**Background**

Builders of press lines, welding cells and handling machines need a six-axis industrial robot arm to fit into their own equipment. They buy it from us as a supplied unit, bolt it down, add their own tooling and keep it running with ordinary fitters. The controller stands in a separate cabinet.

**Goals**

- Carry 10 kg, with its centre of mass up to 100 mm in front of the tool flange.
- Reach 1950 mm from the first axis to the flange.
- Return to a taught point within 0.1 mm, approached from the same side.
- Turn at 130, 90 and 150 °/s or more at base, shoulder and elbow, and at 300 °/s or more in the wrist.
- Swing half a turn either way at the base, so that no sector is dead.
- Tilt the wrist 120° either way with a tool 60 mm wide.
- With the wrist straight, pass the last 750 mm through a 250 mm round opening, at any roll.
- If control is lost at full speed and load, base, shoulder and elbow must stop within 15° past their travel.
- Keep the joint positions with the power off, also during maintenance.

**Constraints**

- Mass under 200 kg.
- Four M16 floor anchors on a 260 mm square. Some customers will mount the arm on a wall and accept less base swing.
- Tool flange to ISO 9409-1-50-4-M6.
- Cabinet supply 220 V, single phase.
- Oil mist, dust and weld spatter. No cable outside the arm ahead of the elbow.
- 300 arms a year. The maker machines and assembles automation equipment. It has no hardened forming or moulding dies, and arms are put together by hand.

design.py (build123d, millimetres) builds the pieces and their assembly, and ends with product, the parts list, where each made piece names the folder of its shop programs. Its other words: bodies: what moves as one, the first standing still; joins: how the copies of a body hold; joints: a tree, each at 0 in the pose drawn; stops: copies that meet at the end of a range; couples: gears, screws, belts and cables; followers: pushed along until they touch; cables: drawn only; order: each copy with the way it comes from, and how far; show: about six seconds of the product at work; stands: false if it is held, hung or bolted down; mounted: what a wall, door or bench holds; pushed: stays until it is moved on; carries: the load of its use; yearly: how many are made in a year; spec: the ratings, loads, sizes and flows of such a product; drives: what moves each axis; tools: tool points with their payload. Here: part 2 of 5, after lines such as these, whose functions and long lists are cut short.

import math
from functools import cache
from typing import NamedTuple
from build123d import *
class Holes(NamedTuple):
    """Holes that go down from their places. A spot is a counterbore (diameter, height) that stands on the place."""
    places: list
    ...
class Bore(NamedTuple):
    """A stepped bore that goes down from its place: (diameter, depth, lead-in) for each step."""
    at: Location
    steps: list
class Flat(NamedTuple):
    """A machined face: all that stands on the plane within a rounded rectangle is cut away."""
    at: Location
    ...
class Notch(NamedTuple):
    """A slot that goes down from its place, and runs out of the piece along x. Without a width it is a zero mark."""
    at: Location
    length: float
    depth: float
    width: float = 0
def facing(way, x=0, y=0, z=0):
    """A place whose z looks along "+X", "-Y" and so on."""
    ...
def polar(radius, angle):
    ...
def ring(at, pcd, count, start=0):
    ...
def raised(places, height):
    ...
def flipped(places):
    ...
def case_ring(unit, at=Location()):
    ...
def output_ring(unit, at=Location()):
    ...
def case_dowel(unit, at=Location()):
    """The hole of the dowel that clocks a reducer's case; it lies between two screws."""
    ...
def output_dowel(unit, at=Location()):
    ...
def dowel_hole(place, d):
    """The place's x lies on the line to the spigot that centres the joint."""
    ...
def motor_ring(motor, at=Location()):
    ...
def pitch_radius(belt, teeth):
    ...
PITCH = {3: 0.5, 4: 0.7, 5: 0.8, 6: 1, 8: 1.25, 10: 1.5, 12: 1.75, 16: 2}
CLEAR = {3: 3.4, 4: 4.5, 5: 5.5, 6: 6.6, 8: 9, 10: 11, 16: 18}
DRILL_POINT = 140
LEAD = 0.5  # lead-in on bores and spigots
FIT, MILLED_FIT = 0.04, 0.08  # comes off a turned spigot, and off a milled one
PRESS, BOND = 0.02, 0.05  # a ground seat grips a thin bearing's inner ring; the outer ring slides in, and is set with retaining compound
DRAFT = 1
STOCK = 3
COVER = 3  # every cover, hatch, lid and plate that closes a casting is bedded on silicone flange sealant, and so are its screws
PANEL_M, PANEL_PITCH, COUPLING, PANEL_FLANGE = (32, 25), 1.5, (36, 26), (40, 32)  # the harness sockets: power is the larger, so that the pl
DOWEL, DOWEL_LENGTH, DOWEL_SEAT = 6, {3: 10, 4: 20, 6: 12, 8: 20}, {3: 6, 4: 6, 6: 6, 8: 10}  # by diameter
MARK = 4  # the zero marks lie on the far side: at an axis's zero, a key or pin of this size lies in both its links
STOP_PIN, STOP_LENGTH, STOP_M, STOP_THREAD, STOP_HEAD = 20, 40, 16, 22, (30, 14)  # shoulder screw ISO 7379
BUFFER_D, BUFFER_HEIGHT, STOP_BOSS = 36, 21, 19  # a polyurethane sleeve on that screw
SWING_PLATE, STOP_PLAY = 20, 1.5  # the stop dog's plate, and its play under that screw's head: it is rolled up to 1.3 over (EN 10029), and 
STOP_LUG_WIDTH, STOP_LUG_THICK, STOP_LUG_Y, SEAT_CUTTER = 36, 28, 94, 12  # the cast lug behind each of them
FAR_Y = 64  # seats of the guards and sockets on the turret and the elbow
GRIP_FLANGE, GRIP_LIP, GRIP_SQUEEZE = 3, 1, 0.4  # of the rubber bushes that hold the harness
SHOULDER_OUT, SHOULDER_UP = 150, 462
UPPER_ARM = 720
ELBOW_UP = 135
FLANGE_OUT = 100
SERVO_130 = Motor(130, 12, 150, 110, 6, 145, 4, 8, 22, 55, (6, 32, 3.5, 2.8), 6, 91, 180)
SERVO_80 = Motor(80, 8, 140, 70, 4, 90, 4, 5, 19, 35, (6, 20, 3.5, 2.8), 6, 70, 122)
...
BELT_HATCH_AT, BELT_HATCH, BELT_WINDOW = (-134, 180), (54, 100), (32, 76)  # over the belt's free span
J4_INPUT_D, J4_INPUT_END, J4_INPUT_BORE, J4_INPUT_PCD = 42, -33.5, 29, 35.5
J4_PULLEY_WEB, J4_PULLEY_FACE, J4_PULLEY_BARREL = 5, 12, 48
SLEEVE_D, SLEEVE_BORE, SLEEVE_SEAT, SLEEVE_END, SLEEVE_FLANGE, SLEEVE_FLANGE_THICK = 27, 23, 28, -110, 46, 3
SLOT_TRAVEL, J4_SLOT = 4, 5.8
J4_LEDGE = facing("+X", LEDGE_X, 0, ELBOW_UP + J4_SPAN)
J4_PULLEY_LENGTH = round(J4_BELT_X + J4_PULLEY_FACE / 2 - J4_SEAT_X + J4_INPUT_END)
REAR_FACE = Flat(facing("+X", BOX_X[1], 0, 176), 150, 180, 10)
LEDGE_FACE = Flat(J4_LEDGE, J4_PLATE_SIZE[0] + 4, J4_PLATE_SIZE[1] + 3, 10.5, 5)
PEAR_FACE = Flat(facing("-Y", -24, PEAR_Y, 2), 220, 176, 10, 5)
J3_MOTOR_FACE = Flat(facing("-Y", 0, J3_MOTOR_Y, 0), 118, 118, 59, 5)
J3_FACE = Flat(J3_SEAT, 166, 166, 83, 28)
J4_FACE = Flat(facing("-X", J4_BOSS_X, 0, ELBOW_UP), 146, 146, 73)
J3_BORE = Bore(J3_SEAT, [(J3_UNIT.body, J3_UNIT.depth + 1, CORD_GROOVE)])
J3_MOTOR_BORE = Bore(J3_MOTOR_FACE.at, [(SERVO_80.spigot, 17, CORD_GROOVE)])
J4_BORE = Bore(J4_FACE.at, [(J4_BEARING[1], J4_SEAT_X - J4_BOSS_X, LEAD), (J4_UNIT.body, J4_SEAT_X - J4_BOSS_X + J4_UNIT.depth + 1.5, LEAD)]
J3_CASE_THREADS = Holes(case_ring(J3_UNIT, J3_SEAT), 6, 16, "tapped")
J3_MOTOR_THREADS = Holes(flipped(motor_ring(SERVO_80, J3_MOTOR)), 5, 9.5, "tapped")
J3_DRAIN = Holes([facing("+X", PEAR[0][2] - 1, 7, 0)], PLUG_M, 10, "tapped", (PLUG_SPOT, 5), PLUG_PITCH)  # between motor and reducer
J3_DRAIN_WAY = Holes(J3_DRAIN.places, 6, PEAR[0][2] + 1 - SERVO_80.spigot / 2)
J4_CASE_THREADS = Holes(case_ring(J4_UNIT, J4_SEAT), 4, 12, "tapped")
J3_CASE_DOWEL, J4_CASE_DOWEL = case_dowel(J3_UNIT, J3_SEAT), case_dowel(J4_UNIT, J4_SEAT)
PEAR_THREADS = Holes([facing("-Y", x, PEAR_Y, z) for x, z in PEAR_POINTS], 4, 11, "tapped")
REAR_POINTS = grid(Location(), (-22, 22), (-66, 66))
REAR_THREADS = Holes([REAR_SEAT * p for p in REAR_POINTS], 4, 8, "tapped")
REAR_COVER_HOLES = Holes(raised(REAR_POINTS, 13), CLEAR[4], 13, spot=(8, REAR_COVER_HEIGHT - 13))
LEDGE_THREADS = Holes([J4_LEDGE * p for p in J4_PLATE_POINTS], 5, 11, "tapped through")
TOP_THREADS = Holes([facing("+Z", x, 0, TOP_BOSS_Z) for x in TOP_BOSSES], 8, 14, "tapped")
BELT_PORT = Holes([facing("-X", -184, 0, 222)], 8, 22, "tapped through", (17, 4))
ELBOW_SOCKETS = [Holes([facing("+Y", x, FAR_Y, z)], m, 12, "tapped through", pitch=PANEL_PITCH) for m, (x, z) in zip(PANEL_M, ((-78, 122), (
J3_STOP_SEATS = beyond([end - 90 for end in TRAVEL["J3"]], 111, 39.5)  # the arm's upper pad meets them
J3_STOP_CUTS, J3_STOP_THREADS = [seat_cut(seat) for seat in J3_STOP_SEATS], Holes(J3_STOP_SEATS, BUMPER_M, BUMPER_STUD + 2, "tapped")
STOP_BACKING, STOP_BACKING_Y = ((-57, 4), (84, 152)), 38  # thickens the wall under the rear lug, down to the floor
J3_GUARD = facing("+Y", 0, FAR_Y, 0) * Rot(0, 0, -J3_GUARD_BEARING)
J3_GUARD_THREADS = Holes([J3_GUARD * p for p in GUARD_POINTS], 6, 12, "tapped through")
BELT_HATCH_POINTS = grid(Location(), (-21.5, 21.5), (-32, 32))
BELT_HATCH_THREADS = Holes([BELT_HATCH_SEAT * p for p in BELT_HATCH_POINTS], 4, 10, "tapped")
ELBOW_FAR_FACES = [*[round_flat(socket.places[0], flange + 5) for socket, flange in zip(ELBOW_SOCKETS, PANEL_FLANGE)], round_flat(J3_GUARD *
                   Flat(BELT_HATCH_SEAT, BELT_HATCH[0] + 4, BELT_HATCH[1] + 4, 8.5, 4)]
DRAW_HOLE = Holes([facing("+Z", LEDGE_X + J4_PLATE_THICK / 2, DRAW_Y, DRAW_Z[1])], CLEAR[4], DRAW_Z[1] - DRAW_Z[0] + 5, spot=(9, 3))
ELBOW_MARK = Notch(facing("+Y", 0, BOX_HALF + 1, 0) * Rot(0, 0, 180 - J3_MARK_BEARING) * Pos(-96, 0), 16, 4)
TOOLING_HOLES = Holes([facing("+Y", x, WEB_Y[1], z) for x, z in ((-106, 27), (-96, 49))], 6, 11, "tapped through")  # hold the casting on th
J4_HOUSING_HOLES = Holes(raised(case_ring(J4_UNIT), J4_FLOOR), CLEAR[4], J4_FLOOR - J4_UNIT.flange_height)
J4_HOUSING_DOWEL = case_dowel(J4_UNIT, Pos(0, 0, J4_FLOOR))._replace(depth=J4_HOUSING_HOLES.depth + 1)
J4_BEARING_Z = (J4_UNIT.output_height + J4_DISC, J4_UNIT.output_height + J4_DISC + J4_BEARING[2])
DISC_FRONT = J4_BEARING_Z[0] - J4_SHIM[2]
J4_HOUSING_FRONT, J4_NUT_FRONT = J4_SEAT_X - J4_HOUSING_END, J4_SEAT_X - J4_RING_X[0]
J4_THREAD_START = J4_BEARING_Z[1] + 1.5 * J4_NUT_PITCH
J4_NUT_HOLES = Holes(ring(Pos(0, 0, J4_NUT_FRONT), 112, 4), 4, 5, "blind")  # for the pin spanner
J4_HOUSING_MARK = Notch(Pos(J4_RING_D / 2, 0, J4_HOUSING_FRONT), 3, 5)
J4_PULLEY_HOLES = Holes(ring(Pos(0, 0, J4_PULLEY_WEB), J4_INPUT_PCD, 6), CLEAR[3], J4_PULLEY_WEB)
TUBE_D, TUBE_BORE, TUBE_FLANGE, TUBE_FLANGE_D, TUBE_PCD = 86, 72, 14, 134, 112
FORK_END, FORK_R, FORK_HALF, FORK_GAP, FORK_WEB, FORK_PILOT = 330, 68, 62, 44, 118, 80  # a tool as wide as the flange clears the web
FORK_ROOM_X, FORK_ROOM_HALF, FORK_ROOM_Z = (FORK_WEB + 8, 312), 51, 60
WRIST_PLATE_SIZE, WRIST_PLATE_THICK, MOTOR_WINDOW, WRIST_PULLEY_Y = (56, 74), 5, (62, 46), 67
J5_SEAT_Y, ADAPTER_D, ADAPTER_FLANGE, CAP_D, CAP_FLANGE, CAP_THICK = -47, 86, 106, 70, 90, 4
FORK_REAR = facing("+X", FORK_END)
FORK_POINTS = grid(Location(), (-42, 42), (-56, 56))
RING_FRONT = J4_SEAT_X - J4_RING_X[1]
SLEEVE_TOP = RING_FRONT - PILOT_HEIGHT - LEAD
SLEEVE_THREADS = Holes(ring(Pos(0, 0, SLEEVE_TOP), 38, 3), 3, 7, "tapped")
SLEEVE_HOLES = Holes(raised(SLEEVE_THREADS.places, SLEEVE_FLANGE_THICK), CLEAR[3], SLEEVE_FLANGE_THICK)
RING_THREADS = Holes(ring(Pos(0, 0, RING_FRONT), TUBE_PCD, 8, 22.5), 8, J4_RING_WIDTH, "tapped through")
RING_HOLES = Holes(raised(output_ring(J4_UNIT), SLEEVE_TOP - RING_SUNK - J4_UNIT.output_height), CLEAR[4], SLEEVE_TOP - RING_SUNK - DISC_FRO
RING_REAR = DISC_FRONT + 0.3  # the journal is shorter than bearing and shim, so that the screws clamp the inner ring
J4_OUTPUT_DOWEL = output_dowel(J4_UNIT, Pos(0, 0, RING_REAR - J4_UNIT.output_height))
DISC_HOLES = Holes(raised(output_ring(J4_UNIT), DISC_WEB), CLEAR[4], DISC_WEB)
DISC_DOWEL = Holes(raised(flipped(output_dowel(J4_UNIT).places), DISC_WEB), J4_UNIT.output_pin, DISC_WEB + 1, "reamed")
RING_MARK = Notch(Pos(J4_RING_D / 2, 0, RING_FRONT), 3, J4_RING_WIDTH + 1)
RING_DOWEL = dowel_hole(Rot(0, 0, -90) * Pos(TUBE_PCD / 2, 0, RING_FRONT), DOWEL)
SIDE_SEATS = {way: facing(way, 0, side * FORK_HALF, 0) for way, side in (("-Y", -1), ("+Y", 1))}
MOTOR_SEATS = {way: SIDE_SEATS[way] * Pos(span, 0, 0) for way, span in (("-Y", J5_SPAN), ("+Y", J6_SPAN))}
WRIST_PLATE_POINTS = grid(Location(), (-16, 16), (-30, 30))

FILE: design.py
WRIST_PLATE_SEATS = {way: Holes([at * p for p in WRIST_PLATE_POINTS], 4, FORK_HALF - FORK_ROOM_HALF, "tapped through") for way, at in MOTOR_SEATS.items()}
WRIST_PLATE_THREADS = Holes(motor_ring(SERVO_40, Pos(0, 0, WRIST_PLATE_THICK)), 4, WRIST_PLATE_THICK, "tapped through")
FORK_PILOT_DEPTH = PILOT_HEIGHT + GRIP_FLANGE + 0.5
FORK_BORE = Bore(FORK_REAR, [(FORK_PILOT, FORK_PILOT_DEPTH, LEAD)])
POWER_Y, SIGNAL_Y = FORK_HALF - SERVO_40.power_at, FORK_HALF - SERVO_40.signal_at
WRIST_LEAD, WRIST_LEADS = 5, [(POWER_Y, 0), (SIGNAL_Y, 0), (-6, 29), (6, 29)]  # diameter, and y and z in the grip
FORK_THREADS = Holes([FORK_REAR * p for p in FORK_POINTS], 8, 15, "tapped")
FORK_DOWEL = dowel_hole(FORK_REAR * Rot(0, 0, 90) * Pos(TUBE_PCD / 2, 0), DOWEL)
FORK_TOP_THREADS = Holes([facing("+Z", x, -(FORK_HALF + FORK_GAP) / 2, FORK_R - 0.5) for x in (-2, 26)], 4, 9.5, "tapped", (9, 2))
CHEEK_DOWEL = dowel_hole(SIDE_SEATS["-Y"] * Pos(ADAPTER_FLANGE / 2 - 5, 0), WRIST_UNIT.case_pin)
J5_MARK_AT = (-56, 18)  # with the far cover off, a pin goes through the cheek into the tilting body
FORK_MARK = Holes([facing("+Y", J5_MARK_AT[0], FORK_HALF, J5_MARK_AT[1])], MARK, FORK_HALF - FORK_GAP + 1, "reamed")
J5_SEAT = facing("+Y", 0, J5_SEAT_Y, 0)
ADAPTER_DEPTH = FORK_HALF + J5_SEAT_Y
ADAPTER_THREADS = Holes(case_ring(WRIST_UNIT, facing("-Z", z=-ADAPTER_DEPTH)), 3, 10.5, "tapped")
J5_CASE_DOWEL = case_dowel(WRIST_UNIT, facing("-Z", z=-ADAPTER_DEPTH))
ADAPTER_DOWEL = Holes([facing("-Z", CHEEK_DOWEL.places[0].position.X)], CHEEK_DOWEL.d, CAP_THICK + 1, "reamed")

# ---------------------------------------------------------------- tilting body and tool flange

TILT_R, TILT_BARREL_R, TILT_Y, TILT_BORE, TILT_FLOOR, J6_SEAT_X = 38, 36, (-29, 30), 50, -21, -64
TRUNNION_FLANGE, TRUNNION_THICK, TRUNNION_END = 68, 5, 65
TRUNNION_BEARING, TRUNNION_BEARING_Y = (40, 52, 7), 46
SHAFT_BEARING, SHAFT_BEARING_Y = (12, 28, 8), (38, 53)
JOURNAL, SHAFT_SEAT = TRUNNION_BEARING[0] + PRESS, SHAFT_BEARING[0] + 0.01
CIRCLIP_THICK, CIRCLIP_GROOVE, CIRCLIP_SLOT = 1.2, 29.4, 1.3  # DIN 472
MITRE_TEETH, MITRE_BACK, MITRE_HUB, MITRE_FACE, MITRE_SCREW_AT, WRIST_SHAFT, SHAFT_TIP = 20, 34, 22, 6, 22.5, 8, 15
SHIM = (8, 14, 0.5)  # DIN 988: chosen from the measured heights, it sets each mitre gear's mounting distance
MITRE_SHOULDER, MITRE_KEY_AT = MITRE_BACK + SHIM[2], 25
J6_FLANGE, J6_MARK_BEARING = 14, -60
TOOL_D, TOOL_HEIGHT, TOOL_NECK, TOOL_RECESS, TOOL_RECESS_DEPTH, TOOL_PCD = 63, 12, 58, 31.5, 6, 50  # ISO 9409-1-50-4-M6

J6_SEAT = facing("-X", J6_SEAT_X)
TILT_FACES = {way: Flat(facing(way, 0, y, 0), 80, 80, 40) for way, y in zip(("-Y", "+Y"), TILT_Y)}
J6_FACE = Flat(J6_SEAT, 90, 90, 45)
J5_PILOT = Bore(TILT_FACES["-Y"].at, [(WRIST_UNIT.output, J5_SEAT_Y + WRIST_UNIT.output_height - TILT_Y[0], LEAD)])
GEAR_BORE = Bore(TILT_FACES["+Y"].at, [(TILT_BORE, TILT_Y[1] - TILT_FLOOR, LEAD)])
J6_BORE = Bore(J6_SEAT, [(WRIST_UNIT.body, WRIST_UNIT.depth + 1, LEAD), (36, -J6_SEAT_X - 14, 0)])
J5_OUTPUT_HOLES = Holes(flipped(output_ring(WRIST_UNIT, J5_SEAT)), CLEAR[3], 6)
J6_CASE_THREADS = Holes(case_ring(WRIST_UNIT, J6_SEAT), 3, 10.5, "tapped")
J5_OUTPUT_DOWEL, J6_CASE_DOWEL, J6_OUTPUT_DOWEL = output_dowel(WRIST_UNIT, J5_SEAT), case_dowel(WRIST_UNIT, J6_SEAT), output_dowel(WRIST_UNIT)
J5_MARK = Holes([facing("+Y", J5_MARK_AT[0], TILT_BARREL_R, J5_MARK_AT[1])], MARK, 4, "reamed", (7, 5))
J6_MARK = Notch(J6_SEAT * Rot(0, 0, J6_MARK_BEARING) * Pos(WRIST_UNIT.flange / 2, 0), 3, 8)
TRUNNION_POINTS = ring(Location(), 61, 6, 30)
TRUNNION_THREADS = Holes([TILT_FACES["+Y"].at * p for p in TRUNNION_POINTS], 4, 8.5, "tapped")
TRUNNION_HOLES = Holes(raised(TRUNNION_POINTS, TILT_Y[1] + TRUNNION_THICK), CLEAR[4], TRUNNION_THICK)
TOOL_FACE = FLANGE_OUT + J6_SEAT_X
TOOL_SCREW_HOLES = Holes([p for k, p in enumerate(raised(output_ring(WRIST_UNIT), 8)) if k % 3 != 1], CLEAR[3], 8, spot=(6, TOOL_FACE - WRIST_UNIT.output_height - 8))
TOOL_THREADS = Holes(ring(Pos(0, 0, TOOL_FACE), TOOL_PCD, 4, 45), 6, 9, "tapped")
TOOL_DOWEL = Holes([Pos(TOOL_PCD / 2, 0, TOOL_FACE)], DOWEL, 7, "reamed")
TOOL_MARK = Notch(Rot(0, 0, J6_MARK_BEARING) * Pos(TOOL_D / 2, 0, TOOL_FACE), 3, TOOL_HEIGHT + 1)


# ---------------------------------------------------------------- features

UP = (Align.CENTER, Align.CENTER, Align.MIN)


def hull(circles, grow=0):
    """The outline drawn tight round circles (x, y, radius), listed anticlockwise."""
    circles = [(Vector(x, y), r + grow) for x, y, r in circles]
    normals = []
    for (a, ra), (b, rb) in zip(circles, circles[1:] + circles[:1]):
        normals.append(math.degrees(math.atan2(b.Y - a.Y, b.X - a.X) - math.acos((ra - rb) / (b - a).length)))
    edges = []
    for k, (centre, r) in enumerate(circles):
        after, r_after = circles[(k + 1) % len(circles)]
        start, end = normals[k - 1], normals[k]
        turns = (start, start + (end - start) % 360 / 2, end)
        edges.append(Edge.make_three_point_arc(*[centre + Vector(polar(r, a)) for a in turns]))
        edges.append(Edge.make_line(centre + Vector(polar(r, end)), after + Vector(polar(r_after, end))))
    return Face(Wire(edges))


def oblong(xs, ys, r):
    return hull([(xs[0] + r, ys[0] + r, r), (xs[1] - r, ys[0] + r, r), (xs[1] - r, ys[1] - r, r), (xs[0] + r, ys[1] - r, r)])


def disc(x, y, r):
    return Pos(x, y) * Face(Wire.make_circle(r))


def about(middle, size):
    return middle - size / 2, middle + size / 2


def drafted(outline, ys, edge=0, draft=DRAFT, parting=0):
    """An outline in x and z, drawn both ways from the parting to the two ys, with draft and rounded edges."""
    plane = Plane.XZ.offset(-parting)
    with BuildPart() as lump:
        for y in ys:
            if y != parting:
                half = Solid.extrude_taper(plane * outline, (0, -abs(y - parting), 0), draft)
                if edge:
                    half = half.fillet(edge, half.faces().sort_by(Axis.Y)[0].edges())
                add(half if y < parting else half.mirror(plane))
    return lump.part


def parted_between(xs=(-180, 180), zs=(-180, 180)):
    """A slab that gives the ends of a round casting their draft."""
    return drafted(oblong(xs, zs, 5), (-180, 180))


def revolved(profile, at=Location()):
    """A solid of revolution about the place's z, from corners (r, z) or (r, z, fillet)."""
    face = Face(Wire.make_polygon([(p[0], 0, p[1]) for p in profile]))
    for r, z, radius in (p for p in profile if len(p) == 3):
        face = face.fillet_2d(radius, face.vertices().sort_by_distance((r, 0, z))[:1])
    return at * Solid.revolve(face, 360, Axis.Z)


def far_pad(at, r, foot):
    """A round pad that stands on a casting's far side, with its stock."""
    return drafted(disc(at.position.X, at.position.Z, r), (foot, FAR_Y + STOCK), parting=foot)


def on_seat(seat, xs, zs, back, front):
    """An outline in x and z that lies behind a buffer's seat, with these radii at its corners: xs run outward from the joint's axis, zs toward the pad."""
    corners = ((xs[0] + back, zs[0] + back, back), (xs[1] - back, zs[0] + back, back), (xs[1] - front, zs[1] - front, front), (xs[0] + front, zs[1] - front, front))
    circles = [((seat * Pos(x, 0, z)).position, r) for x, z, r in corners]
    return hull([(p.X, p.Z, r) for p, r in circles[::1 if Plane(seat).y_dir.Y > 0 else -1]])


def stop_lug(seat, foot):
    """The lug behind a buffer, with its stock."""
    return drafted(on_seat(seat, about(0, STOP_LUG_WIDTH), (-STOP_LUG_THICK, STOCK), 13, 5), (foot, STOP_LUG_Y), parting=foot)


def blend_on(lump, radius):
    """Adds a lump to a casting, with a fillet where the two meet."""
    add(lump)
    fillet(edges(Select.NEW), radius)


def stepped(steps, side=1, lead=LEAD):
    """Corners (r, z) of the steps (diameter, from z, to z) of an outside (side 1) or a bore (-1), with their edges broken."""
    corners = []
    for k, (d, low, high) in enumerate(steps):
        free = [not 0 <= n < len(steps) or side * (d - steps[n][0]) > 3 * lead for n in (k - 1, k + 1)]
        corners += [(d / 2 - side * lead, low), (d / 2, low + lead)] if free[0] and lead else [(d / 2, low)]
        corners += [(d / 2, high - lead), (d / 2 - side * lead, high)] if free[1] and lead else [(d / 2, high)]
    return corners


def turned(outside, inside=(), lead=LEAD):
    bore = stepped(inside, -1, lead) if inside else [(0, outside[0][1]), (0, outside[-1][2])]
    return revolved(stepped(outside, 1, lead) + bore[::-1])


def tap_drill(holes):
    return round(holes.d - (holes.pitch or PITCH[holes.d]) + 0.01, 1)


def drilled_depth(holes):
    """How deep the drill's full diameter goes in a blind hole."""
    return holes.depth + (2.5 * PITCH[holes.d] if holes.kind == "tapped" else 1)


def point_length(d):
    return d / 2 / math.tan(math.radians(DRILL_POINT / 2))


def drill(*sets):
    tools = []
    for holes in sets:
        r, low = holes.d / 2, -holes.depth
        mouth = [(0, holes.spot[1]), (holes.spot[0] / 2, holes.spot[1]), (holes.spot[0] / 2, 0), (r, 0)] if holes.spot else [(0, 0.2), (r, 0.2)]
        floor = [(0, low - point_length(holes.d) * (holes.kind == "blind"))]
        if holes.kind in ("tapped", "reamed"):
            core = tap_drill(holes) if holes.kind == "tapped" else holes.d - 0.2
            floor = [(core / 2, low), (core / 2, -drilled_depth(holes)), (0, -drilled_depth(holes) - point_length(core))]
        tool = revolved([*mouth, (r, low), *floor])
        tools += [place * tool for place in holes.places]
    add(tools, mode=Mode.SUBTRACT, clean=False)


def bore(*bores):
    for one in bores:
        corners, top = [(0, 0)], 0
        for d, depth, lead in one.steps:
            corners += [(d / 2 + lead, -top), (d / 2, -top - lead)] if lead else [(d / 2, -top)]
            corners.append((d / 2, -depth))
            top = depth
        add(revolved([*corners, (0, -top)], one.at), mode=Mode.SUBTRACT)


def face_off(*flats):
    for flat in flats:
        with BuildSketch(Plane(flat.at)) as area:
            if 2 * flat.corner == flat.length:
                Circle(flat.corner)
            elif flat.corner:
                RectangleRounded(flat.length, flat.width, flat.corner)
            else:
                Rectangle(flat.length, flat.width)
        extrude(area.sketch, flat.stock, mode=Mode.SUBTRACT)


def notch(*marks):
    for mark in marks:
        with BuildSketch(Plane(mark.at)) as slot:
            with Locations((mark.length / 2, 0)):
                SlotCenterToCenter(mark.length, mark.width or MARK)
        extrude(slot.sketch, -mark.depth, mode=Mode.SUBTRACT)


def keyseat(shaft, key, middle):
    """Cuts a shaft's keyseat, on the side of x."""
    with BuildSketch(Plane(key_place(shaft, key, middle))) as seat:
        SlotOverall(key[1], key[0])
    extrude(seat.sketch, key[0], mode=Mode.SUBTRACT)


def key_place(shaft, key, middle):
    return facing("+X", shaft / 2 - key[2], 0, middle) * Rot(0, 0, 90)


def keyway(shaft, key, low, high):
    """Cuts a hub's keyway, along x."""
    with Locations((0, 0, low)):
        Box(shaft / 2 + key[3], key[0], high - low, align=(Align.MIN, Align.CENTER, Align.MIN), mode=Mode.SUBTRACT)


def half_tooth(teeth, radius):
    """Half the angle that an involute tooth fills at this radius."""
    pressure, pitch = math.radians(20), MODULE * teeth / 2
    roll = math.acos(min(1, pitch * math.cos(pressure) / radius))
    return (math.pi * MODULE / 2 - BACKLASH) / (2 * pitch) + math.tan(pressure) - pressure - math.tan(roll) + roll


def spur_outline(teeth):
    """Involute teeth, the first one on x."""
    pitch = MODULE * teeth / 2
    radii = [pitch + MODULE * h for h in (-1.25, -0.8, -0.4, 0, 0.5, 1.05)]
    edges = []
    for k in range(teeth):
        rise, fall, following = ([polar(r, 360 * n / teeth + side * math.degrees(half_tooth(teeth, r))) for r in radii] for n, side in ((k, -1), (k, 1), (k + 1, -1)))
        edges += [Edge.make_spline(rise), Edge.make_line(rise[-1], fall[-1]), Edge.make_spline(fall[::-1]), Edge.make_line(fall[0], following[0])]
    return Wire(edges)


def pulley_outline(belt, teeth):
    """Round-bottomed grooves, the first one on x."""
    tip = pitch_radius(belt, teeth) - belt.land
    with BuildSketch() as rim:
        Circle(tip)
        with PolarLocations(tip - belt.groove_depth + belt.groove, teeth):
            SlotOverall(2 * belt.groove, belt.groove, mode=Mode.SUBTRACT)
    return rim.sketch


# ---------------------------------------------------------------- base

@cache
def pedestal_casting():
    with BuildPart() as casting:
        add(revolved([(0, 6), (CONE_LOW + 3, 6), (CONE_HIGH - 1.5, PEDESTAL_TOP + 10), (0, PEDESTAL_TOP + 10)], Rot(0, 0, 90)))
        add(parted_between(zs=(0, PEDESTAL_TOP + 5.5)), mode=Mode.INTERSECT)
        blend_on(drafted(oblong((-PLUG_BOX_OUT - 4, -80), (12, PLUG_BOX_TOP + 1), 7), about(0, 2 * PLUG_BOX_HALF), 5), 8)
        blend_on(drafted(oblong((90, STOP_BOX_OUT), STOP_BOX, 12), about(0, 2 * STOP_BOX_HALF), 5, 3), 5)
        add(drafted(oblong(STOP_X, (STOP_BOX[1] - 10, STOP_TOP), 4), about(0, 2 * STOP_HALF), 3))
        blend_on(drafted(oblong(about(0, LID_SIZE[0] + 2), about(LID_Z, LID_SIZE[1] + 2), 8), (100, LID_Y + STOCK), parting=100), 3)
        blend_on(drafted(oblong(about(0, FOOT + 3), (-6, FOOT_HEIGHT + 2), 5.5), about(0, FOOT), 2), 8)
    return casting.part


@cache
def pedestal_core():
    low, high, roof = CONE_LOW - PEDESTAL_WALL, CONE_HIGH + 3 - PEDESTAL_WALL, PEDESTAL_ROOF - 2
    with BuildPart() as core:
        add(revolved([(0, -56), (low - 6, -50), (low - 2, FOOT_HEIGHT), (high, roof, 10), (19, roof), (19, PEDESTAL_TOP + 40), (0, PEDESTAL_TOP + 41)]))
        add(drafted(oblong((-PLUG_BOX_OUT - 44, -90), PLUG_WINDOW, 8), about(0, 2 * PLUG_WINDOW_HALF), 6))
        add(drafted(oblong((-PLUG_BOX_OUT - 44, PLATE_SEAT.position.X - STOCK), about(PLATE_SEAT.position.Z, PLATE_SIZE[1] - 3), 9), about(0, PLATE_SIZE[0] - 4), 8))
        add(drafted(oblong(about(0, LID_WINDOW[0] + 2), about(LID_Z, LID_WINDOW[1] + 2), 4), (90, LID_Y + 35), parting=90))
        for x, y in BRACKET_POINTS:  # bosses of the harness bracket
            add(revolved([(0, BRACKET_Z[1] - 2), (11, BRACKET_Z[1] - 2), (12, roof + 1), (0, roof + 1)], Pos(x, y)), mode=Mode.SUBTRACT)
    return core.part


@cache
def stop_window_core():
    """Its back follows the cone, and leaves the wall whole."""
    (low, high), r = STOP_WINDOW, 8
    back = [(CONE_LOW + (CONE_HIGH - CONE_LOW) * z / PEDESTAL_TOP + r + 3, z, r) for z in (high - r, low + r)]
    with BuildPart() as core:
        add(drafted(hull([*back, *[(STOP_BOX_OUT + 32, z, r) for z in (low + r, high - r)]]), about(0, 2 * STOP_WINDOW_HALF), 6))
        add(drafted(hull([*back, *[(STOP_BOX_OUT - STOP_FRAME - r, z, r) for z in (low + r, high - r)]], -1), (0, STOP_BOX_HALF + 35)))
    return core.part


def make_pedestal():
    with BuildPart() as pedestal:
        add(pedestal_casting())
        add([pedestal_core(), stop_window_core()], mode=Mode.SUBTRACT)
        face_off(FOOT_FACE, *FOOT_CHANNELS, PEDESTAL_FACE, PLUG_BOX_FACE, PLATE_FACE, LID_FACE)
        bore(CARRIER_PILOT, J1_TUBE_SEAT)
        drill(ANCHOR_HOLES, FOOT_DOWELS, J1_CARRIER_HOLES, J1_TUBE_THREADS, EARTH_THREAD, PLATE_THREADS, LID_THREADS, BRACKET_THREADS, J1_CARRIER_DOWEL, J1_DRAIN)
        for way in J1_DRAIN_WAYS:
            drill(way)
        notch(PEDESTAL_MARK)
    return pedestal.part


def make_connector_plate():
    with BuildPart() as plate:
        with BuildSketch():
            RectangleRounded(*PLATE_SIZE, PLATE_CORNER)
            with Locations((-PLATE_SIDES, 0), (PLATE_SIDES, 0)):
                RectangleRounded(*SOCKET_CUT, 2, rotation=90, mode=Mode.SUBTRACT)
        extrude(amount=PLATE_THICK)
        drill(Holes(PLATE_POINTS, CLEAR[5], PLATE_THICK), SOCKET_THREADS)
    return plate.part


def make_battery_lid():
    with BuildPart() as lid:
        with BuildSketch():
            RectangleRounded(*LID_SIZE, 6)
        extrude(amount=LID_THICK)
        drill(Holes(raised(LID_POINTS, LID_THICK), CLEAR[5], LID_THICK), LID_POSTS)
    return lid.part


def bent_section(corners, thick):
    """The section of a bent strip in x and z, from the corners of its middle line; each bend has a radius of one thickness."""
    with BuildSketch(Plane.XZ) as section:
        with BuildLine() as middle:
            FilletPolyline(*corners, radius=1.5 * thick)
        trace(middle.line, thick)
    return section.sketch


def make_harness_bracket():
    with BuildPart() as bracket:
        extrude(bent_section(BRACKET_LINE, COVER), BRACKET_WIDTH / 2, both=True)
        drill(BRACKET_EYE, BRACKET_HOLES)
    return bracket.part


def make_battery_board():  # keeps the six encoders counting with the cabinet off
    with BuildPart() as board:
        with BuildSketch():
            Rectangle(*BOARD_SIZE)
            with Locations(*BOARD_POINTS):
                Circle(1.6, mode=Mode.SUBTRACT)
            with Locations(*CELLS_AT), Locations(*CELL_PEGS):
                Circle(CELL_PEG / 2, mode=Mode.SUBTRACT)
        extrude(amount=BOARD_THICK)
    return board.part

J1_TUBE = ([(J1_TUBE_FLANGE, PEDESTAL_ROOF - J1_TUBE_FLANGE_HEIGHT, PEDESTAL_ROOF), (J1_TUBE_D - FIT, PEDESTAL_ROOF, J1_TUBE_TOP)],
           [(J1_TUBE_BORE, PEDESTAL_ROOF - J1_TUBE_FLANGE_HEIGHT, J1_TUBE_TOP)])
J1_TUBE_HOLES = Holes(raised(J1_TUBE_THREADS.places, J1_TUBE_FLANGE_HEIGHT), CLEAR[4], J1_TUBE_FLANGE_HEIGHT)


def make_j1_cable_tube():  # keeps the harness out of the grease
    with BuildPart() as tube:
        add(turned(*J1_TUBE))
        drill(J1_TUBE_HOLES)
    return tube.part


LINER_LOW = PEDESTAL_ROOF - J1_TUBE_FLANGE_HEIGHT - 3
LINER = ([(J1_TUBE_BORE + 0.08, LINER_LOW, J1_TUBE_TOP), (J1_TUBE_D - 2, J1_TUBE_TOP, J1_TUBE_TOP + LINER_FLANGE)], [(LINER_BORE, LINER_LOW, J1_TUBE_TOP + LINER_FLANGE)])


def make_j1_tube_liner():  # keeps the twisting harness off the steel
    with BuildPart() as liner:
        add(turned(*LINER))
    return liner.part


# ---------------------------------------------------------------- turret

SHOULDER = facing("+Y", -SHOULDER_OUT, 0, SHOULDER_UP)


@cache
def turret_casting():
    pinion = Pos(PINION_X, PINION_Y)
    with BuildPart() as casting:
        add(revolved([(0, SKIRT_LOW - 10), (SKIRT_R, SKIRT_LOW - 10), (SKIRT_R, RIM_Z[0] - 1, 3), (RIM_R, RIM_Z[0] + 1, 2), (RIM_R, RIM_Z[1] - 1, 2), (DRUM_R, RIM_Z[1] + 1, 3),
                      (DRUM_R, DRUM_TOP, 4), (CABLE_CAP_R + 3, DRUM_TOP + 3, 4), (CABLE_CAP_R, CAP_Z), (0, CAP_Z)]))
        add(parted_between(zs=(SKIRT_LOW - 5, PAD_Z[1])), mode=Mode.INTERSECT)
        blend_on(revolved([(0, NECK_LOW - 1), (NECK_R - 3, NECK_LOW, 6), (NECK_R - 3, 304, 2), (NECK_R, 306, 2), (NECK_R, PAD_Z[0] + 2), (0, PAD_Z[0] + 2)], pinion), 3)
        blend_on(drafted(hull(COLUMN), COLUMN_Y, 3), 3)
        add(drafted(disc(PINION_X, J1_FILL.places[0].position.Z, 11), (PINION_Y - NECK_R - 3, PINION_Y), 2, 3, PINION_Y))  # boss of the grease port
        add(drafted(oblong(about(PINION_X, NECK_TAB), NECK_TAB_Z, 3), (PINION_Y - NECK_R - 1, PINION_Y), 1.5, 2, PINION_Y))
        with BuildSketch(Plane.XY.offset(PAD_Z[0])):  # pad of the first motor
            with Locations(pinion):
                RectangleRounded(SERVO_130.side, SERVO_130.side, 20)
        extrude(amount=PAD_Z[1] - PAD_Z[0] + STOCK)
        for x in (-LUG_X, LUG_X):  # lugs for lifting eyes
            add(drafted(oblong(about(x, LUG_SIDE + 5), about(LUG_Z, LUG_SIDE + 5), 6), about(0, 2 * (LUG_OUT + 2))))
        add(revolved([(0, CHEEK_FRONT), (CHEEK_FRONT_R, CHEEK_FRONT, 5), (CHEEK_R, 0), (CHEEK_R - 2, CHEEK_BACK + STOCK), (0, CHEEK_BACK + STOCK)], SHOULDER))
        add(drafted(disc(-SHOULDER_OUT, SHOULDER_UP, J2_PAD_R), (J2_MOTOR_Y - STOCK, 0)))  # pad of the second motor, with an ear for each screw
        for angle in (45, 135):
            x, z = polar(SERVO_130.pcd / 2, angle)
            add(drafted(hull([(side * x - SHOULDER_OUT, side * z + SHOULDER_UP, J2_PAD_EAR) for side in (-1, 1)], 1), (J2_MOTOR_Y - STOCK, 0)))
        add(drafted(hull(DOG), about(0, 2 * DOG_HALF), 2))
        add(drafted(oblong(MARK_X, (SHOULDER_UP + 90, MARK_TOP), 3), about(0, 2 * MARK_HALF), 1.5))
        add(drafted(oblong(about(sum(MARK_X) / 2, MARK_RECESS[0]), about(MARK_RECESS[1], MARK_RECESS[0]), 2), (-MARK_HALF - 1, 1.5 - MARK_HALF), draft=10, parting=-MARK_HALF - 1), mode=Mode.SUBTRACT)
        for seat, foot in zip(J2_STOP_SEATS, (RIB_Y[1] - 4, 0)):
            add(stop_lug(seat, foot))
            add(drafted(on_seat(seat, (-STOP_RIB, 4), (2 - STOP_LUG_THICK, -1), 8, 8), (foot, STOP_RIB_Y), 3, parting=foot))
        add(drafted(hull([(x, z, STOP_BOSS + 1) for x, z in J1_STOP_POINTS]), (GEAR_ROOM_R - 23, SWING_Y + STOCK), parting=GEAR_ROOM_R - 23))
        add(far_pad(J2_GUARD * GUARD_MIDDLE, GUARD_PAD, RIB_Y[1] - 2))
        add(drafted(hull(COLUMN_POCKET), (COLUMN_Y[1] + 2, 0), 4, 2, COLUMN_Y[1] + 2), mode=Mode.SUBTRACT)
        with BuildPart():
            add(drafted(hull(RIB), RIB_Y, 3, parting=sum(RIB_Y) / 2))
            add(drafted(disc(*RIB_HOLE_AT, RIB_HOLE / 2), (RIB_Y[0] - 2, RIB_Y[1] + 2), draft=4, parting=RIB_Y[1] + 2), mode=Mode.SUBTRACT)
    return casting.part


@cache
def turret_cores():
    skirt, pilot, low, high = J1_UNIT.flange / 2 + 1 - STOCK, J1_UNIT.body / 2 - STOCK, *GEAR_ROOM
    drum = revolved([(0, SKIRT_LOW - 50), (skirt - 3, SKIRT_LOW - 45), (skirt, SKIRT_LOW - 5), (skirt, J1_SEAT_Z - STOCK), (pilot, J1_SEAT_Z - STOCK), (pilot, low), (GEAR_ROOM_R, low, 8),
                     (GEAR_ROOM_R, high, 8), (54, high, 3), (50, WHEEL_BEARING_Z, 3), (26, WHEEL_BEARING_Z), (26, CAP_Z + 22), (0, CAP_Z + 23)])
    for x, z in J1_STOP_POINTS[:2]:  # behind the screws of the stop dog's buffers
        drum -= drafted(oblong(about(x, 26), (z - 13, high + 8), 11), (GEAR_ROOM_R + 1, GEAR_ROOM_R - 23), 3, 3, GEAR_ROOM_R + 1)
    neck, body, recess = SERVO_130.spigot / 2 - STOCK, J2_UNIT.body / 2 - STOCK, J2_UNIT.flange / 2 + 1 - STOCK
    cheek = revolved([(0, J2_MOTOR_Y - 35), (neck - 3, J2_MOTOR_Y - 35), (neck, J2_MOTOR_Y - STOCK), (neck, CHEEK_FRONT + 12, 5), (body, CHEEK_FRONT + 16, 10), (body, J2_SEAT_Y + STOCK),
                      (recess, J2_SEAT_Y + STOCK), (recess, CHEEK_BACK + STOCK), (recess - 3, CHEEK_BACK + 35), (0, CHEEK_BACK + 35)], SHOULDER)
    return drum, cheek


def make_turret():
    with BuildPart() as turret:
        add(turret_casting())
        add(turret_cores(), mode=Mode.SUBTRACT)
        face_off(SKIRT_FACE, J1_PAD_FACE, J2_PAD_FACE, CHEEK_FACE, *LUG_FACES["-Y"], *LUG_FACES["+Y"], J2_GUARD_FACE, J1_STOP_FACE)
        bore(J1_BORE, WHEEL_BORE, PINION_BORE, J2_BORE, J2_MOTOR_BORE)
        drill(J1_CASE_THREADS, J2_CASE_THREADS, J1_MOTOR_THREADS, J2_MOTOR_THREADS, RIM_THREADS, *LUG_THREADS.values(), DOG_HOLES, MARK_HOLE, J1_FILL, J1_VENT, J2_DRAIN,
              J1_CASE_DOWEL, J2_CASE_DOWEL, J1_STOP_SEATS, J2_STOP_THREADS, J2_GUARD_THREADS, CABLE_CAP_THREADS, TURRET_EARTH)
        notch(*TURRET_MARKS, *J2_STOP_CUTS)
    return turret.part


def make_j1_stop_dog():
    """Hangs on the turret. The pedestal's post swings it aside until its leg meets a buffer, so the axis passes half a turn either way.
    Only a toe touches the post, on its upright flank and 27 below its top, so nothing lifts the dog. It bears the drive's peak unharmed.
    At full speed and load (370 J) the leg bends at 17 to 26 kN, which spares the castings, and stops the axis at 193 degrees with the toe 17 below the top; it is then replaced"""
    toe_x, toe_y, toe_r = SWING_TOE
    with BuildPart() as dog:
        with BuildSketch() as outline:
            add(hull([(0, 0, SWING_HUB), SWING_NECK]))
            for side in (-1, 1):
                add(hull([SWING_NECK, (side * toe_x, toe_y, toe_r)]))
            fillet(outline.vertices().filter_by_position(Axis.Y, SWING_NECK[1] - SWING_NECK[2], SWING_NECK[1]), 8)
            Circle(STOP_PIN / 2 + 0.15, mode=Mode.SUBTRACT)
        extrude(amount=SWING_PLATE)
    return dog.part


def make_j1_cable_cap():
    return flat_cover(disc(0, 0, CABLE_CAP_R), CABLE_CAP_POINTS, 4, BUNDLE_HOLE)


GUARD_LINE = [(x, z + GUARD_THICK / 2) for x, z in ((-GUARD_OVER, GUARD_HEIGHT), (GUARD_REACH, GUARD_HEIGHT), (GUARD_REACH, 0), (GUARD_FOOT, 0))]
GUARD_HOLES = [Holes(raised(GUARD_POINTS, GUARD_THICK), CLEAR[6], GUARD_THICK), Holes([Pos(GUARD_CLIP, P_CLIP_HX, GUARD_HEIGHT + GUARD_THICK)], CLEAR[5], GUARD_THICK)]


def make_loop_guard():  # shields the trunks where they cross to a joint's axis, and carries their clip
    with BuildPart() as guard:
        extrude(bent_section(GUARD_LINE, GUARD_THICK), GUARD_WIDTH / 2, both=True)
        drill(*GUARD_HOLES)
    return guard.part


WHEEL = ([(MODULE * (WHEEL_TEETH + 2), *WHEEL_Z), (WHEEL_SHOULDER, WHEEL_Z[1], WHEEL_BEARING_Z), (WHEEL_HUB, WHEEL_BEARING_Z, WHEEL_BEARING_Z + WHEEL_BEARING[2])],
         [(SUN_FLANGE, WHEEL_Z[0], SUN_TOP), (J1_UNIT.bore, SUN_TOP, WHEEL_BEARING_Z + WHEEL_BEARING[2])])
PINION = [(PINION_HUB, PINION_SPAN[0], PINION_SPAN[1] - PINION_FACE), (MODULE * (PINION_TEETH + 2), PINION_SPAN[1] - PINION_FACE, PINION_SPAN[1])]
PINION_SHAFT_BORE = Bore(facing("-Z", z=PINION_SPAN[0]), [(SERVO_130.shaft, SERVO_130.shaft_length - PINION_SPAN[0], LEAD)])
PINION_SCREW_HOLE = Holes([Pos(0, 0, PINION_SEAT)], CLEAR[6], PINION_SEAT - SERVO_130.shaft_length, spot=(11, PINION_SPAN[1] - PINION_SEAT))
PINION_KEYWAY = (PINION_SPAN[0], SERVO_130.shaft_length - 3)
RUN_OUT_D, RUN_OUT = 29, (SERVO_130.shaft_length - 4.5, SERVO_130.shaft_length - 0.5)  # the keyway's cutter ends in this groove


def cut_teeth(teeth, low, high):
    gaps = Face(Wire.make_circle(MODULE * (teeth + 4) / 2), [spur_outline(teeth)])
    extrude(Pos(0, 0, low - 1) * gaps, high - low + 2, dir=(0, 0, 1), mode=Mode.SUBTRACT, clean=False)


def make_j1_centre_gear():
    with BuildPart() as wheel:
        add(turned(*WHEEL))
        drill(WHEEL_HOLES)
        cut_teeth(WHEEL_TEETH, *WHEEL_Z)
    return wheel.part


def make_j1_pinion():
    with BuildPart() as pinion:
        add(turned(PINION))
        bore(PINION_SHAFT_BORE)
        drill(PINION_SCREW_HOLE)
        add(turned([(RUN_OUT_D, *RUN_OUT)], lead=0), mode=Mode.SUBTRACT)
        keyway(SERVO_130.shaft, SERVO_130.key, *PINION_KEYWAY)
        cut_teeth(PINION_TEETH, PINION_SPAN[1] - PINION_FACE, PINION_SPAN[1])
    return pinion.part


# ---------------------------------------------------------------- upper arm

def arm_outline(wall=0):
    """Two hubs, joined by one hollow arc a side."""
    low, high = ARM_HUBS
    reach = lambda arc, hub: math.sqrt((arc + hub) ** 2 - (arc + ARM_WAIST) ** 2)
    arc = UPPER_ARM
    for _ in range(30):
        arc *= (UPPER_ARM / (reach(arc, low) + reach(arc, high))) ** 2
    centre = Vector(arc + ARM_WAIST, reach(arc, low))
    start, end = (hub + (centre - hub).normalized() * (r - wall) for hub, r in ((Vector(0, 0), low), (Vector(0, UPPER_ARM), high)))
    other = lambda p: (-p.X, p.Y)
    with BuildSketch() as outline:
        with BuildLine():
            ThreePointArc(start, (ARM_WAIST - wall, centre.Y), end)
            ThreePointArc(end, (0, UPPER_ARM + high - wall), other(end))
            ThreePointArc(other(end), (wall - ARM_WAIST, centre.Y), other(start))
            ThreePointArc(other(start), (0, wall - low), start)
        make_face()
    return outline.face()


def hub_outline(number, grow=0):
    d = HUB_COVERS[number] + 2 * grow
    return (disc(0, 0, d / 2) & oblong(about(0, HUB_FLATS + 2 * grow), (-d, d), 1)).face()


def arm_boss(outline, y, edge=0, draft=2):
    return drafted(outline, (ARM_PARTING, y), edge, draft, ARM_PARTING)


@cache
def upper_arm_casting():
    with BuildPart() as casting:
        add(drafted(arm_outline(), ARM_Y, ARM_EDGE, ARM_DRAFT, ARM_PARTING))
        add(arm_boss(disc(0, 0, J2_BOSS_R), J2_BOSS_Y - STOCK, draft=4))
        add(arm_boss(disc(0, UPPER_ARM, J3_BOSS_R), J3_BOSS_Y - STOCK, draft=DRAFT))
        for number, z in enumerate((0, UPPER_ARM)):
            add(arm_boss(Pos(0, z) * hub_outline(number, 1.5), HUB_COVER_Y + STOCK, draft=DRAFT))
        blend_on(arm_boss(oblong(about(0, WINDOW_COVER[0] + 4), about(WINDOW_Z, WINDOW_COVER[1] + 4), 14), WINDOW_Y + STOCK), 3)
        add(drafted(disc(0, UPPER_ARM, J3_UNIT.output / 2 - STOCK), (J3_BOSS_Y - 2 * STOCK, J3_SEAT_Y + J3_UNIT.output_height - STOCK), 3, 5, J3_BOSS_Y - 2 * STOCK), mode=Mode.SUBTRACT)
        for pad, y, blend in ((LOW_PAD, LOW_PAD_Y, 12), (HIGH_PAD, HIGH_PAD_Y, 6)):  # the pads that meet the buffers
            blend_on(drafted(hull(pad, 1), (y - 2, ARM_Y[0] + 2), draft=3, parting=ARM_Y[0] + 2), blend)
    return casting.part


@cache
def upper_arm_core():
    with BuildPart() as core:
        add(drafted(arm_outline(ARM_WALL), (ARM_Y[0] + ARM_WALL, ARM_Y[1] - ARM_WALL), 5, ARM_DRAFT, ARM_PARTING))
        bead = oblong(about(0, WINDOW_SIZE[0] + 2 * WINDOW_BEAD), about(WINDOW_Z, WINDOW_SIZE[1] + 2 * WINDOW_BEAD), WINDOW_R + WINDOW_BEAD)
        for outline, foot, top in ((oblong(*LOW_PAD_BACKING, 20), ARM_Y[0], LOW_PAD_BACKING_Y), (bead, ARM_Y[1], WINDOW_BEAD_Y)):
            add(drafted(outline, (foot, top), 3, 5, foot), mode=Mode.SUBTRACT)
            fillet(edges(Select.NEW), 3)
        add(drafted(disc(0, 0, 76), (ARM_Y[0], J2_HEAD_Y + 2), 4, 15, ARM_Y[0]), mode=Mode.SUBTRACT)  # the plate under the carrier screws
        earth = ARM_EARTH.places[0].position
        add(drafted(disc(earth.X, earth.Z, 12), (ARM_Y[0], earth.Y + 2), 1, 3, ARM_Y[0]), mode=Mode.SUBTRACT)
        for z, d in zip((0, UPPER_ARM), HUB_OPENINGS):
            add(arm_boss(disc(0, z, d / 2 + 0.8), HUB_COVER_Y + 30, draft=DRAFT))
        blend_on(arm_boss(oblong(about(0, WINDOW_SIZE[0]), about(WINDOW_Z, WINDOW_SIZE[1]), WINDOW_R), WINDOW_Y + 30, draft=DRAFT), 4)  # the trunks pass this edge
    return core.part


def make_upper_arm():
    with BuildPart() as arm:
        add(upper_arm_casting())
        add(upper_arm_core(), mode=Mode.SUBTRACT)
        face_off(J2_BOSS_FACE, J3_BOSS_FACE, *PAD_FACES, *HUB_FACES, WINDOW_FACE, ARM_GATE_FACE)
        bore(J2_PILOT, J3_PILOT)
        drill(J2_CARRIER_HOLES, J3_CARRIER_HOLES, *HUB_PORTS, HUB_THREADS, WINDOW_THREADS, LOW_PAD_THREAD, LOW_PAD_MARKS, HIGH_PAD_THREADS,
              J2_CARRIER_DOWEL, J3_CARRIER_DOWEL, ARM_EARTH)
        notch(*ARM_MARKS)
    return arm.part


def flat_cover(outline, points, m, hole=0, hole_x=0):
    with BuildPart() as cover:
        with BuildSketch():
            add(outline)
            with Locations(*points):
                Circle(CLEAR[m] / 2, mode=Mode.SUBTRACT)
            if hole:
                with Locations((hole_x, 0)):
                    Circle(hole / 2, mode=Mode.SUBTRACT)
        extrude(amount=COVER)
    return cover.part


def make_shoulder_hub_cover():
    return flat_cover(hub_outline(0), HUB_POINTS[0], 4, SWIVEL_HOLE)


def make_elbow_hub_cover():
    return flat_cover(hub_outline(1), HUB_POINTS[1], 4, SWIVEL_HOLE)


SWIVEL_TOP = COVER + SWIVEL_PLAY + SWIVEL_COLLAR[1]
SWIVEL_SLOT = (-SWIVEL_PLAY - SWIVEL_GROOVE[1], -SWIVEL_PLAY)
SWIVEL_LOW = SWIVEL_SLOT[0] - SWIVEL_END
SWIVEL = ([(SWIVEL_HOLE - 2 * SWIVEL_PLAY, SWIVEL_LOW, COVER + SWIVEL_PLAY), (SWIVEL_COLLAR[0], COVER + SWIVEL_PLAY, SWIVEL_TOP)], [(SWIVEL_BORE, SWIVEL_LOW, SWIVEL_TOP)])


def make_cable_swivel():  # holds a grommet, and turns with the trunks
    with BuildPart() as swivel:
        add(turned(*SWIVEL))
        add(turned([(SWIVEL_HOLE, *SWIVEL_SLOT)], [(SWIVEL_GROOVE[0], *SWIVEL_SLOT)], 0), mode=Mode.SUBTRACT)
    return swivel.part


def make_arm_window_cover():
    return flat_cover(oblong(about(0, WINDOW_COVER[0]), about(0, WINDOW_COVER[1]), 12), WINDOW_POINTS, 4, CLEAR[5], P_CLIP_HX)


# ---------------------------------------------------------------- elbow

FOREARM_AXIS = facing("+X", 0, 0, ELBOW_UP)


@cache
def elbow_casting():
    with BuildPart() as casting:
        add(drafted(oblong((BOX_X[0], BOX_X[1] + 5), BOX_Z, 12), about(0, 2 * BOX_HALF), BOX_EDGE))
        blend_on(revolved([(0, J4_BOSS_X - 5), (J4_BOSS_R, J4_BOSS_X - STOCK), (J4_BOSS_R, BOX_X[0] - 12, 20), (BOX_HALF - 6, BOX_X[0] + 26), (0, BOX_X[0] + 26)], FOREARM_AXIS), 6)
        add(drafted(hull(WEB), WEB_Y, 7))
        add(drafted(hull(PEAR, PEAR_SPREAD), (PEAR_Y - STOCK, 0)))
        add(drafted(disc(0, 0, PEAR[0][2] + PEAR_SPREAD - 1), (0, J3_SEAT_Y + STOCK)))
        add(drafted(hull(ELBOW_DOG), ELBOW_DOG_Y, 2))
        add(drafted(oblong((-186, -165), (198, 237), 4), (-16, 16), 3))  # boss of the belt port
        for x in TOP_BOSSES:  # for the user's valves and hoses
            blend_on(revolved([(0, BOX_Z[1] - 4), (TOP_BOSS_D / 2 + 2, BOX_Z[1] - 4), (TOP_BOSS_D / 2, TOP_BOSS_Z - 1, 3), (0, TOP_BOSS_Z)], Pos(x, 0)), 4)
        for socket, flange in zip(ELBOW_SOCKETS, PANEL_FLANGE):
            add(far_pad(socket.places[0], flange / 2 + 2, BOX_HALF - 4))
        for seat, foot in zip(J3_STOP_SEATS, (WEB_Y[1] - 8, BOX_HALF - 4)):
            add(stop_lug(seat, foot))
        add(far_pad(J3_GUARD * GUARD_MIDDLE, GUARD_PAD, BOX_HALF - 4))
        add(drafted(oblong(*map(about, BELT_HATCH_AT, BELT_HATCH), 6), (BOX_HALF - 6, FAR_Y + STOCK), parting=BOX_HALF - 6))
    return casting.part


@cache
def elbow_core():
    half, ledge = BOX_HALF - BOX_WALL, J4_LEDGE.position
    neck, motor, unit = J4_UNIT.body / 2 - STOCK, SERVO_80.spigot / 2 - STOCK, J3_UNIT.body / 2 - STOCK
    with BuildPart() as core:
        add(drafted(oblong((BOX_X[0] + BOX_WALL, BOX_X[1] - 12), (96, BOX_Z[1] - BOX_WALL), 7), about(0, 2 * half), 5))
        with Locations(*[(LEDGE_X - 4, side * (half - 8), ledge.Z + 12) for side in (-1, 1)]):  # ledges for the fourth motor's plate
            Box(14, 32, 80, mode=Mode.SUBTRACT)
        with Locations((LEDGE_X, half - 8, DRAW_Z[0])):  # guides the draw screw
            Box(22, 32, 26, align=UP, mode=Mode.SUBTRACT)
        add(drafted(hull(CABLE_WAY), (-half, 24), 5))
        add(drafted(oblong(*map(about, BELT_HATCH_AT, BELT_WINDOW), 8), (half - 8, FAR_Y + 28), parting=half - 8))
        extrude(Plane.XZ.offset(STOCK - J3_MOTOR_Y) * hull(PEAR, -PEAR_WALL), J3_MOTOR_Y - PEAR_Y)
        add(drafted(hull(PEAR, -PEAR_WALL), (PEAR_Y - 35, PEAR_Y - STOCK), draft=3, parting=PEAR_Y - STOCK))
        add(drafted(oblong((-20, BOX_X[1] + 45), REAR_OPENING, 12), about(0, 2 * REAR_OPENING_HALF), 8))
        add(drafted(oblong(*STOP_BACKING, 10), (BOX_HALF, STOP_BACKING_Y), 4, 3, BOX_HALF), mode=Mode.SUBTRACT)
        add(revolved([(0, J4_BOSS_X - 41), (neck, J4_BOSS_X - 40), (neck, BOX_X[0] + 18), (0, BOX_X[0] + 18)], FOREARM_AXIS))
        add(revolved([(0, -10), (motor, -10), (motor, J3_SEAT_Y - J3_UNIT.depth + 2), (unit, J3_SEAT_Y - J3_UNIT.depth + 2), (unit, J3_SEAT_Y + STOCK), (unit - 3, J3_SEAT_Y + 35), (0, J3_SEAT_Y + 35)], facing("+Y")))
    return core.part

def make_elbow_housing():
    with BuildPart() as housing:
        add(elbow_casting())
        add(elbow_core(), mode=Mode.SUBTRACT)
        face_off(REAR_FACE, LEDGE_FACE, PEAR_FACE, J3_MOTOR_FACE, J3_FACE, J4_FACE, *ELBOW_FAR_FACES)
        bore(J3_BORE, J3_MOTOR_BORE, J4_BORE)
        drill(J3_CASE_THREADS, J3_MOTOR_THREADS, J3_DRAIN, J4_CASE_THREADS, PEAR_THREADS, REAR_THREADS, LEDGE_THREADS, TOP_THREADS, BELT_PORT, *ELBOW_SOCKETS, TOOLING_HOLES,
              J3_CASE_DOWEL, J4_CASE_DOWEL, J3_STOP_THREADS, J3_GUARD_THREADS, BELT_HATCH_THREADS, DRAW_HOLE)
        drill(J3_DRAIN_WAY)
        notch(ELBOW_MARK, *J3_STOP_CUTS)
    return housing.part


def make_j4_belt_hatch():
    return flat_cover(oblong(about(0, BELT_HATCH[0]), about(0, BELT_HATCH[1]), 6), BELT_HATCH_POINTS, 4)


def make_elbow_side_cover():
    return flat_cover(hull(PEAR), PEAR_POINTS, 4)


REAR_COVER_FACE = Flat(facing("-Z"), REAR_COVER_SIZE[0] + 10, REAR_COVER_SIZE[1] + 10, 0)


def rear_cover_dome(wall):
    with BuildPart() as dome:
        outline = oblong(about(0, REAR_COVER_SIZE[0] + 1 - 2 * wall), about(0, REAR_COVER_SIZE[1] + 1 - 2 * wall), 28.5 - wall)
        extrude(Pos(0, 0, -2) * outline, REAR_COVER_HEIGHT + 2 - wall, taper=REAR_COVER_SLOPE)
        fillet(dome.faces().sort_by(Axis.Z)[-1].edges(), 12 - wall)
    return dome.part


@cache
def elbow_rear_cover_core():
    with BuildPart() as core:
        add(rear_cover_dome(REAR_COVER_WALL))
        extrude(core.faces().sort_by(Axis.Z)[0], 18, taper=5)  # print
        with Locations(*raised(REAR_POINTS, -2)):  # wells of the screws
            Cylinder(7.5, REAR_COVER_HEIGHT, align=UP, mode=Mode.SUBTRACT)
    return core.part


def make_elbow_rear_cover():
    with BuildPart() as cover:
        add(rear_cover_dome(0))
        add(elbow_rear_cover_core(), mode=Mode.SUBTRACT)
        face_off(REAR_COVER_FACE)
        drill(REAR_COVER_HOLES)
    return cover.part


J4_HOUSING_REAR, RING_FLANGE = J4_SEAT_X - J4_BOSS_X + 0.2, RING_FRONT - J4_RING_WIDTH  # the housing bears on the reducer's flange, not on the boss
J4_RELIEF = (J4_BEARING_Z[1] - 0.5, J4_THREAD_START)
J4_HOUSING = ([(J4_BEARING[1] - 1, J4_UNIT.flange_height, J4_HOUSING_REAR), (J4_RING_D, J4_HOUSING_REAR, J4_HOUSING_FRONT)],
              [(J4_UNIT.nose, J4_UNIT.flange_height, J4_UNIT.nose_height - 1), (J4_SHOULDERS[0] + 2, J4_UNIT.nose_height - 1, J4_FLOOR), (J4_SHOULDERS[1], J4_FLOOR, J4_BEARING_Z[0]),
               (J4_BEARING[1], J4_BEARING_Z[0], J4_RELIEF[0]), (J4_NUT_M, J4_RELIEF[0], J4_HOUSING_FRONT)])
J4_NUT = ([(J4_BEARING[1] - 0.5, J4_BEARING_Z[1], J4_THREAD_START), (J4_NUT_M, J4_THREAD_START, J4_NUT_FRONT)],
          [(J4_SHOULDERS[1], J4_BEARING_Z[1], J4_THREAD_START), (J4_NUT_BORE, J4_THREAD_START, J4_NUT_FRONT)])
J4_THRUST_DISC = ([(J4_SHOULDERS[0], J4_UNIT.nose_height + 0.5, DISC_FRONT)],
                  [(J4_UNIT.output, J4_UNIT.nose_height + 0.5, J4_UNIT.output_height), (J4_UNIT.bore, J4_UNIT.output_height, DISC_FRONT)])
J4_JOURNAL = J4_BEARING[0] - 0.01
J4_RING = ([(J4_JOURNAL, RING_REAR, J4_BEARING_Z[1]), (J4_SHOULDERS[0], J4_BEARING_Z[1], RING_FLANGE), (J4_RING_D, RING_FLANGE, RING_FRONT)],
           [(SLEEVE_SEAT, RING_REAR, SLEEVE_TOP), (TUBE_PILOT, SLEEVE_TOP, RING_FRONT)])
SLEEVE = ([(SLEEVE_D, J4_SEAT_X - SLEEVE_END, SLEEVE_TOP - 10), (SLEEVE_SEAT - 0.2, SLEEVE_TOP - 10, SLEEVE_TOP), (SLEEVE_FLANGE, SLEEVE_TOP, SLEEVE_TOP + SLEEVE_FLANGE_THICK)],
          [(SLEEVE_BORE, J4_SEAT_X - SLEEVE_END, SLEEVE_TOP + SLEEVE_FLANGE_THICK)])
J4_PULLEY_TIP = round(2 * (pitch_radius(HTD_5M, J4_TEETH[0]) - HTD_5M.land), 2)
J4_PULLEY = ([(J4_PULLEY_BARREL, -3, J4_PULLEY_LENGTH - J4_PULLEY_FACE), (J4_PULLEY_TIP, J4_PULLEY_LENGTH - J4_PULLEY_FACE, J4_PULLEY_LENGTH)],
             [(J4_INPUT_D, -3, 0), (J4_INPUT_BORE, 0, J4_PULLEY_WEB), (43, J4_PULLEY_WEB, J4_PULLEY_LENGTH)])


def make_j4_housing():
    with BuildPart() as housing:
        add(turned(*J4_HOUSING))
        add(turned([(J4_NUT_RELIEF, *J4_RELIEF)], lead=0), mode=Mode.SUBTRACT)
        drill(J4_HOUSING_HOLES, J4_HOUSING_DOWEL)
        notch(J4_HOUSING_MARK)
    return housing.part


def make_j4_bearing_nut():  # clamps the bearing's split outer ring, and is set with thread locker
    with BuildPart() as nut:
        add(turned(*J4_NUT))
        drill(J4_NUT_HOLES)
    return nut.part


def make_j4_thrust_disc():  # carries the shim and the bearing's inner ring on the reducer's output, and is thick so that the ring's screws don't dish it
    with BuildPart() as thrust:
        add(turned(*J4_THRUST_DISC))
        drill(DISC_HOLES, DISC_DOWEL)
    return thrust.part


def make_j4_ring():
    with BuildPart() as output:
        add(turned(*J4_RING))
        drill(RING_THREADS, RING_HOLES, SLEEVE_THREADS, RING_DOWEL, J4_OUTPUT_DOWEL)
        notch(RING_MARK)
    return output.part


def make_j4_cable_sleeve():  # lines the spinning bore
    with BuildPart() as sleeve:
        add(turned(*SLEEVE))
        drill(SLEEVE_HOLES)
    return sleeve.part


def make_j4_pulley():
    with BuildPart() as pulley:
        add(turned(*J4_PULLEY))
        with BuildSketch(Plane.XY.offset(J4_PULLEY_LENGTH - J4_PULLEY_FACE)):
            with PolarLocations(J4_PULLEY_TIP / 2 - HTD_5M.groove_depth + HTD_5M.groove, J4_TEETH[0]):
                SlotOverall(2 * HTD_5M.groove, HTD_5M.groove)
        extrude(amount=J4_PULLEY_FACE, mode=Mode.SUBTRACT)
        drill(J4_PULLEY_HOLES)
    return pulley.part


def motor_plate(motor, size, corner, thick, points, turn, slot, threads):
    """The motor slides on its slots to tighten the belt."""
    with BuildPart() as plate:
        with BuildSketch():
            RectangleRounded(*size, corner)
            Circle(motor.spigot / 2 + 0.2, mode=Mode.SUBTRACT)
            with Locations(*points):
                SlotCenterToCenter(SLOT_TRAVEL, slot, rotation=turn, mode=Mode.SUBTRACT)
        extrude(amount=thick)
        drill(threads)
    return plate.part
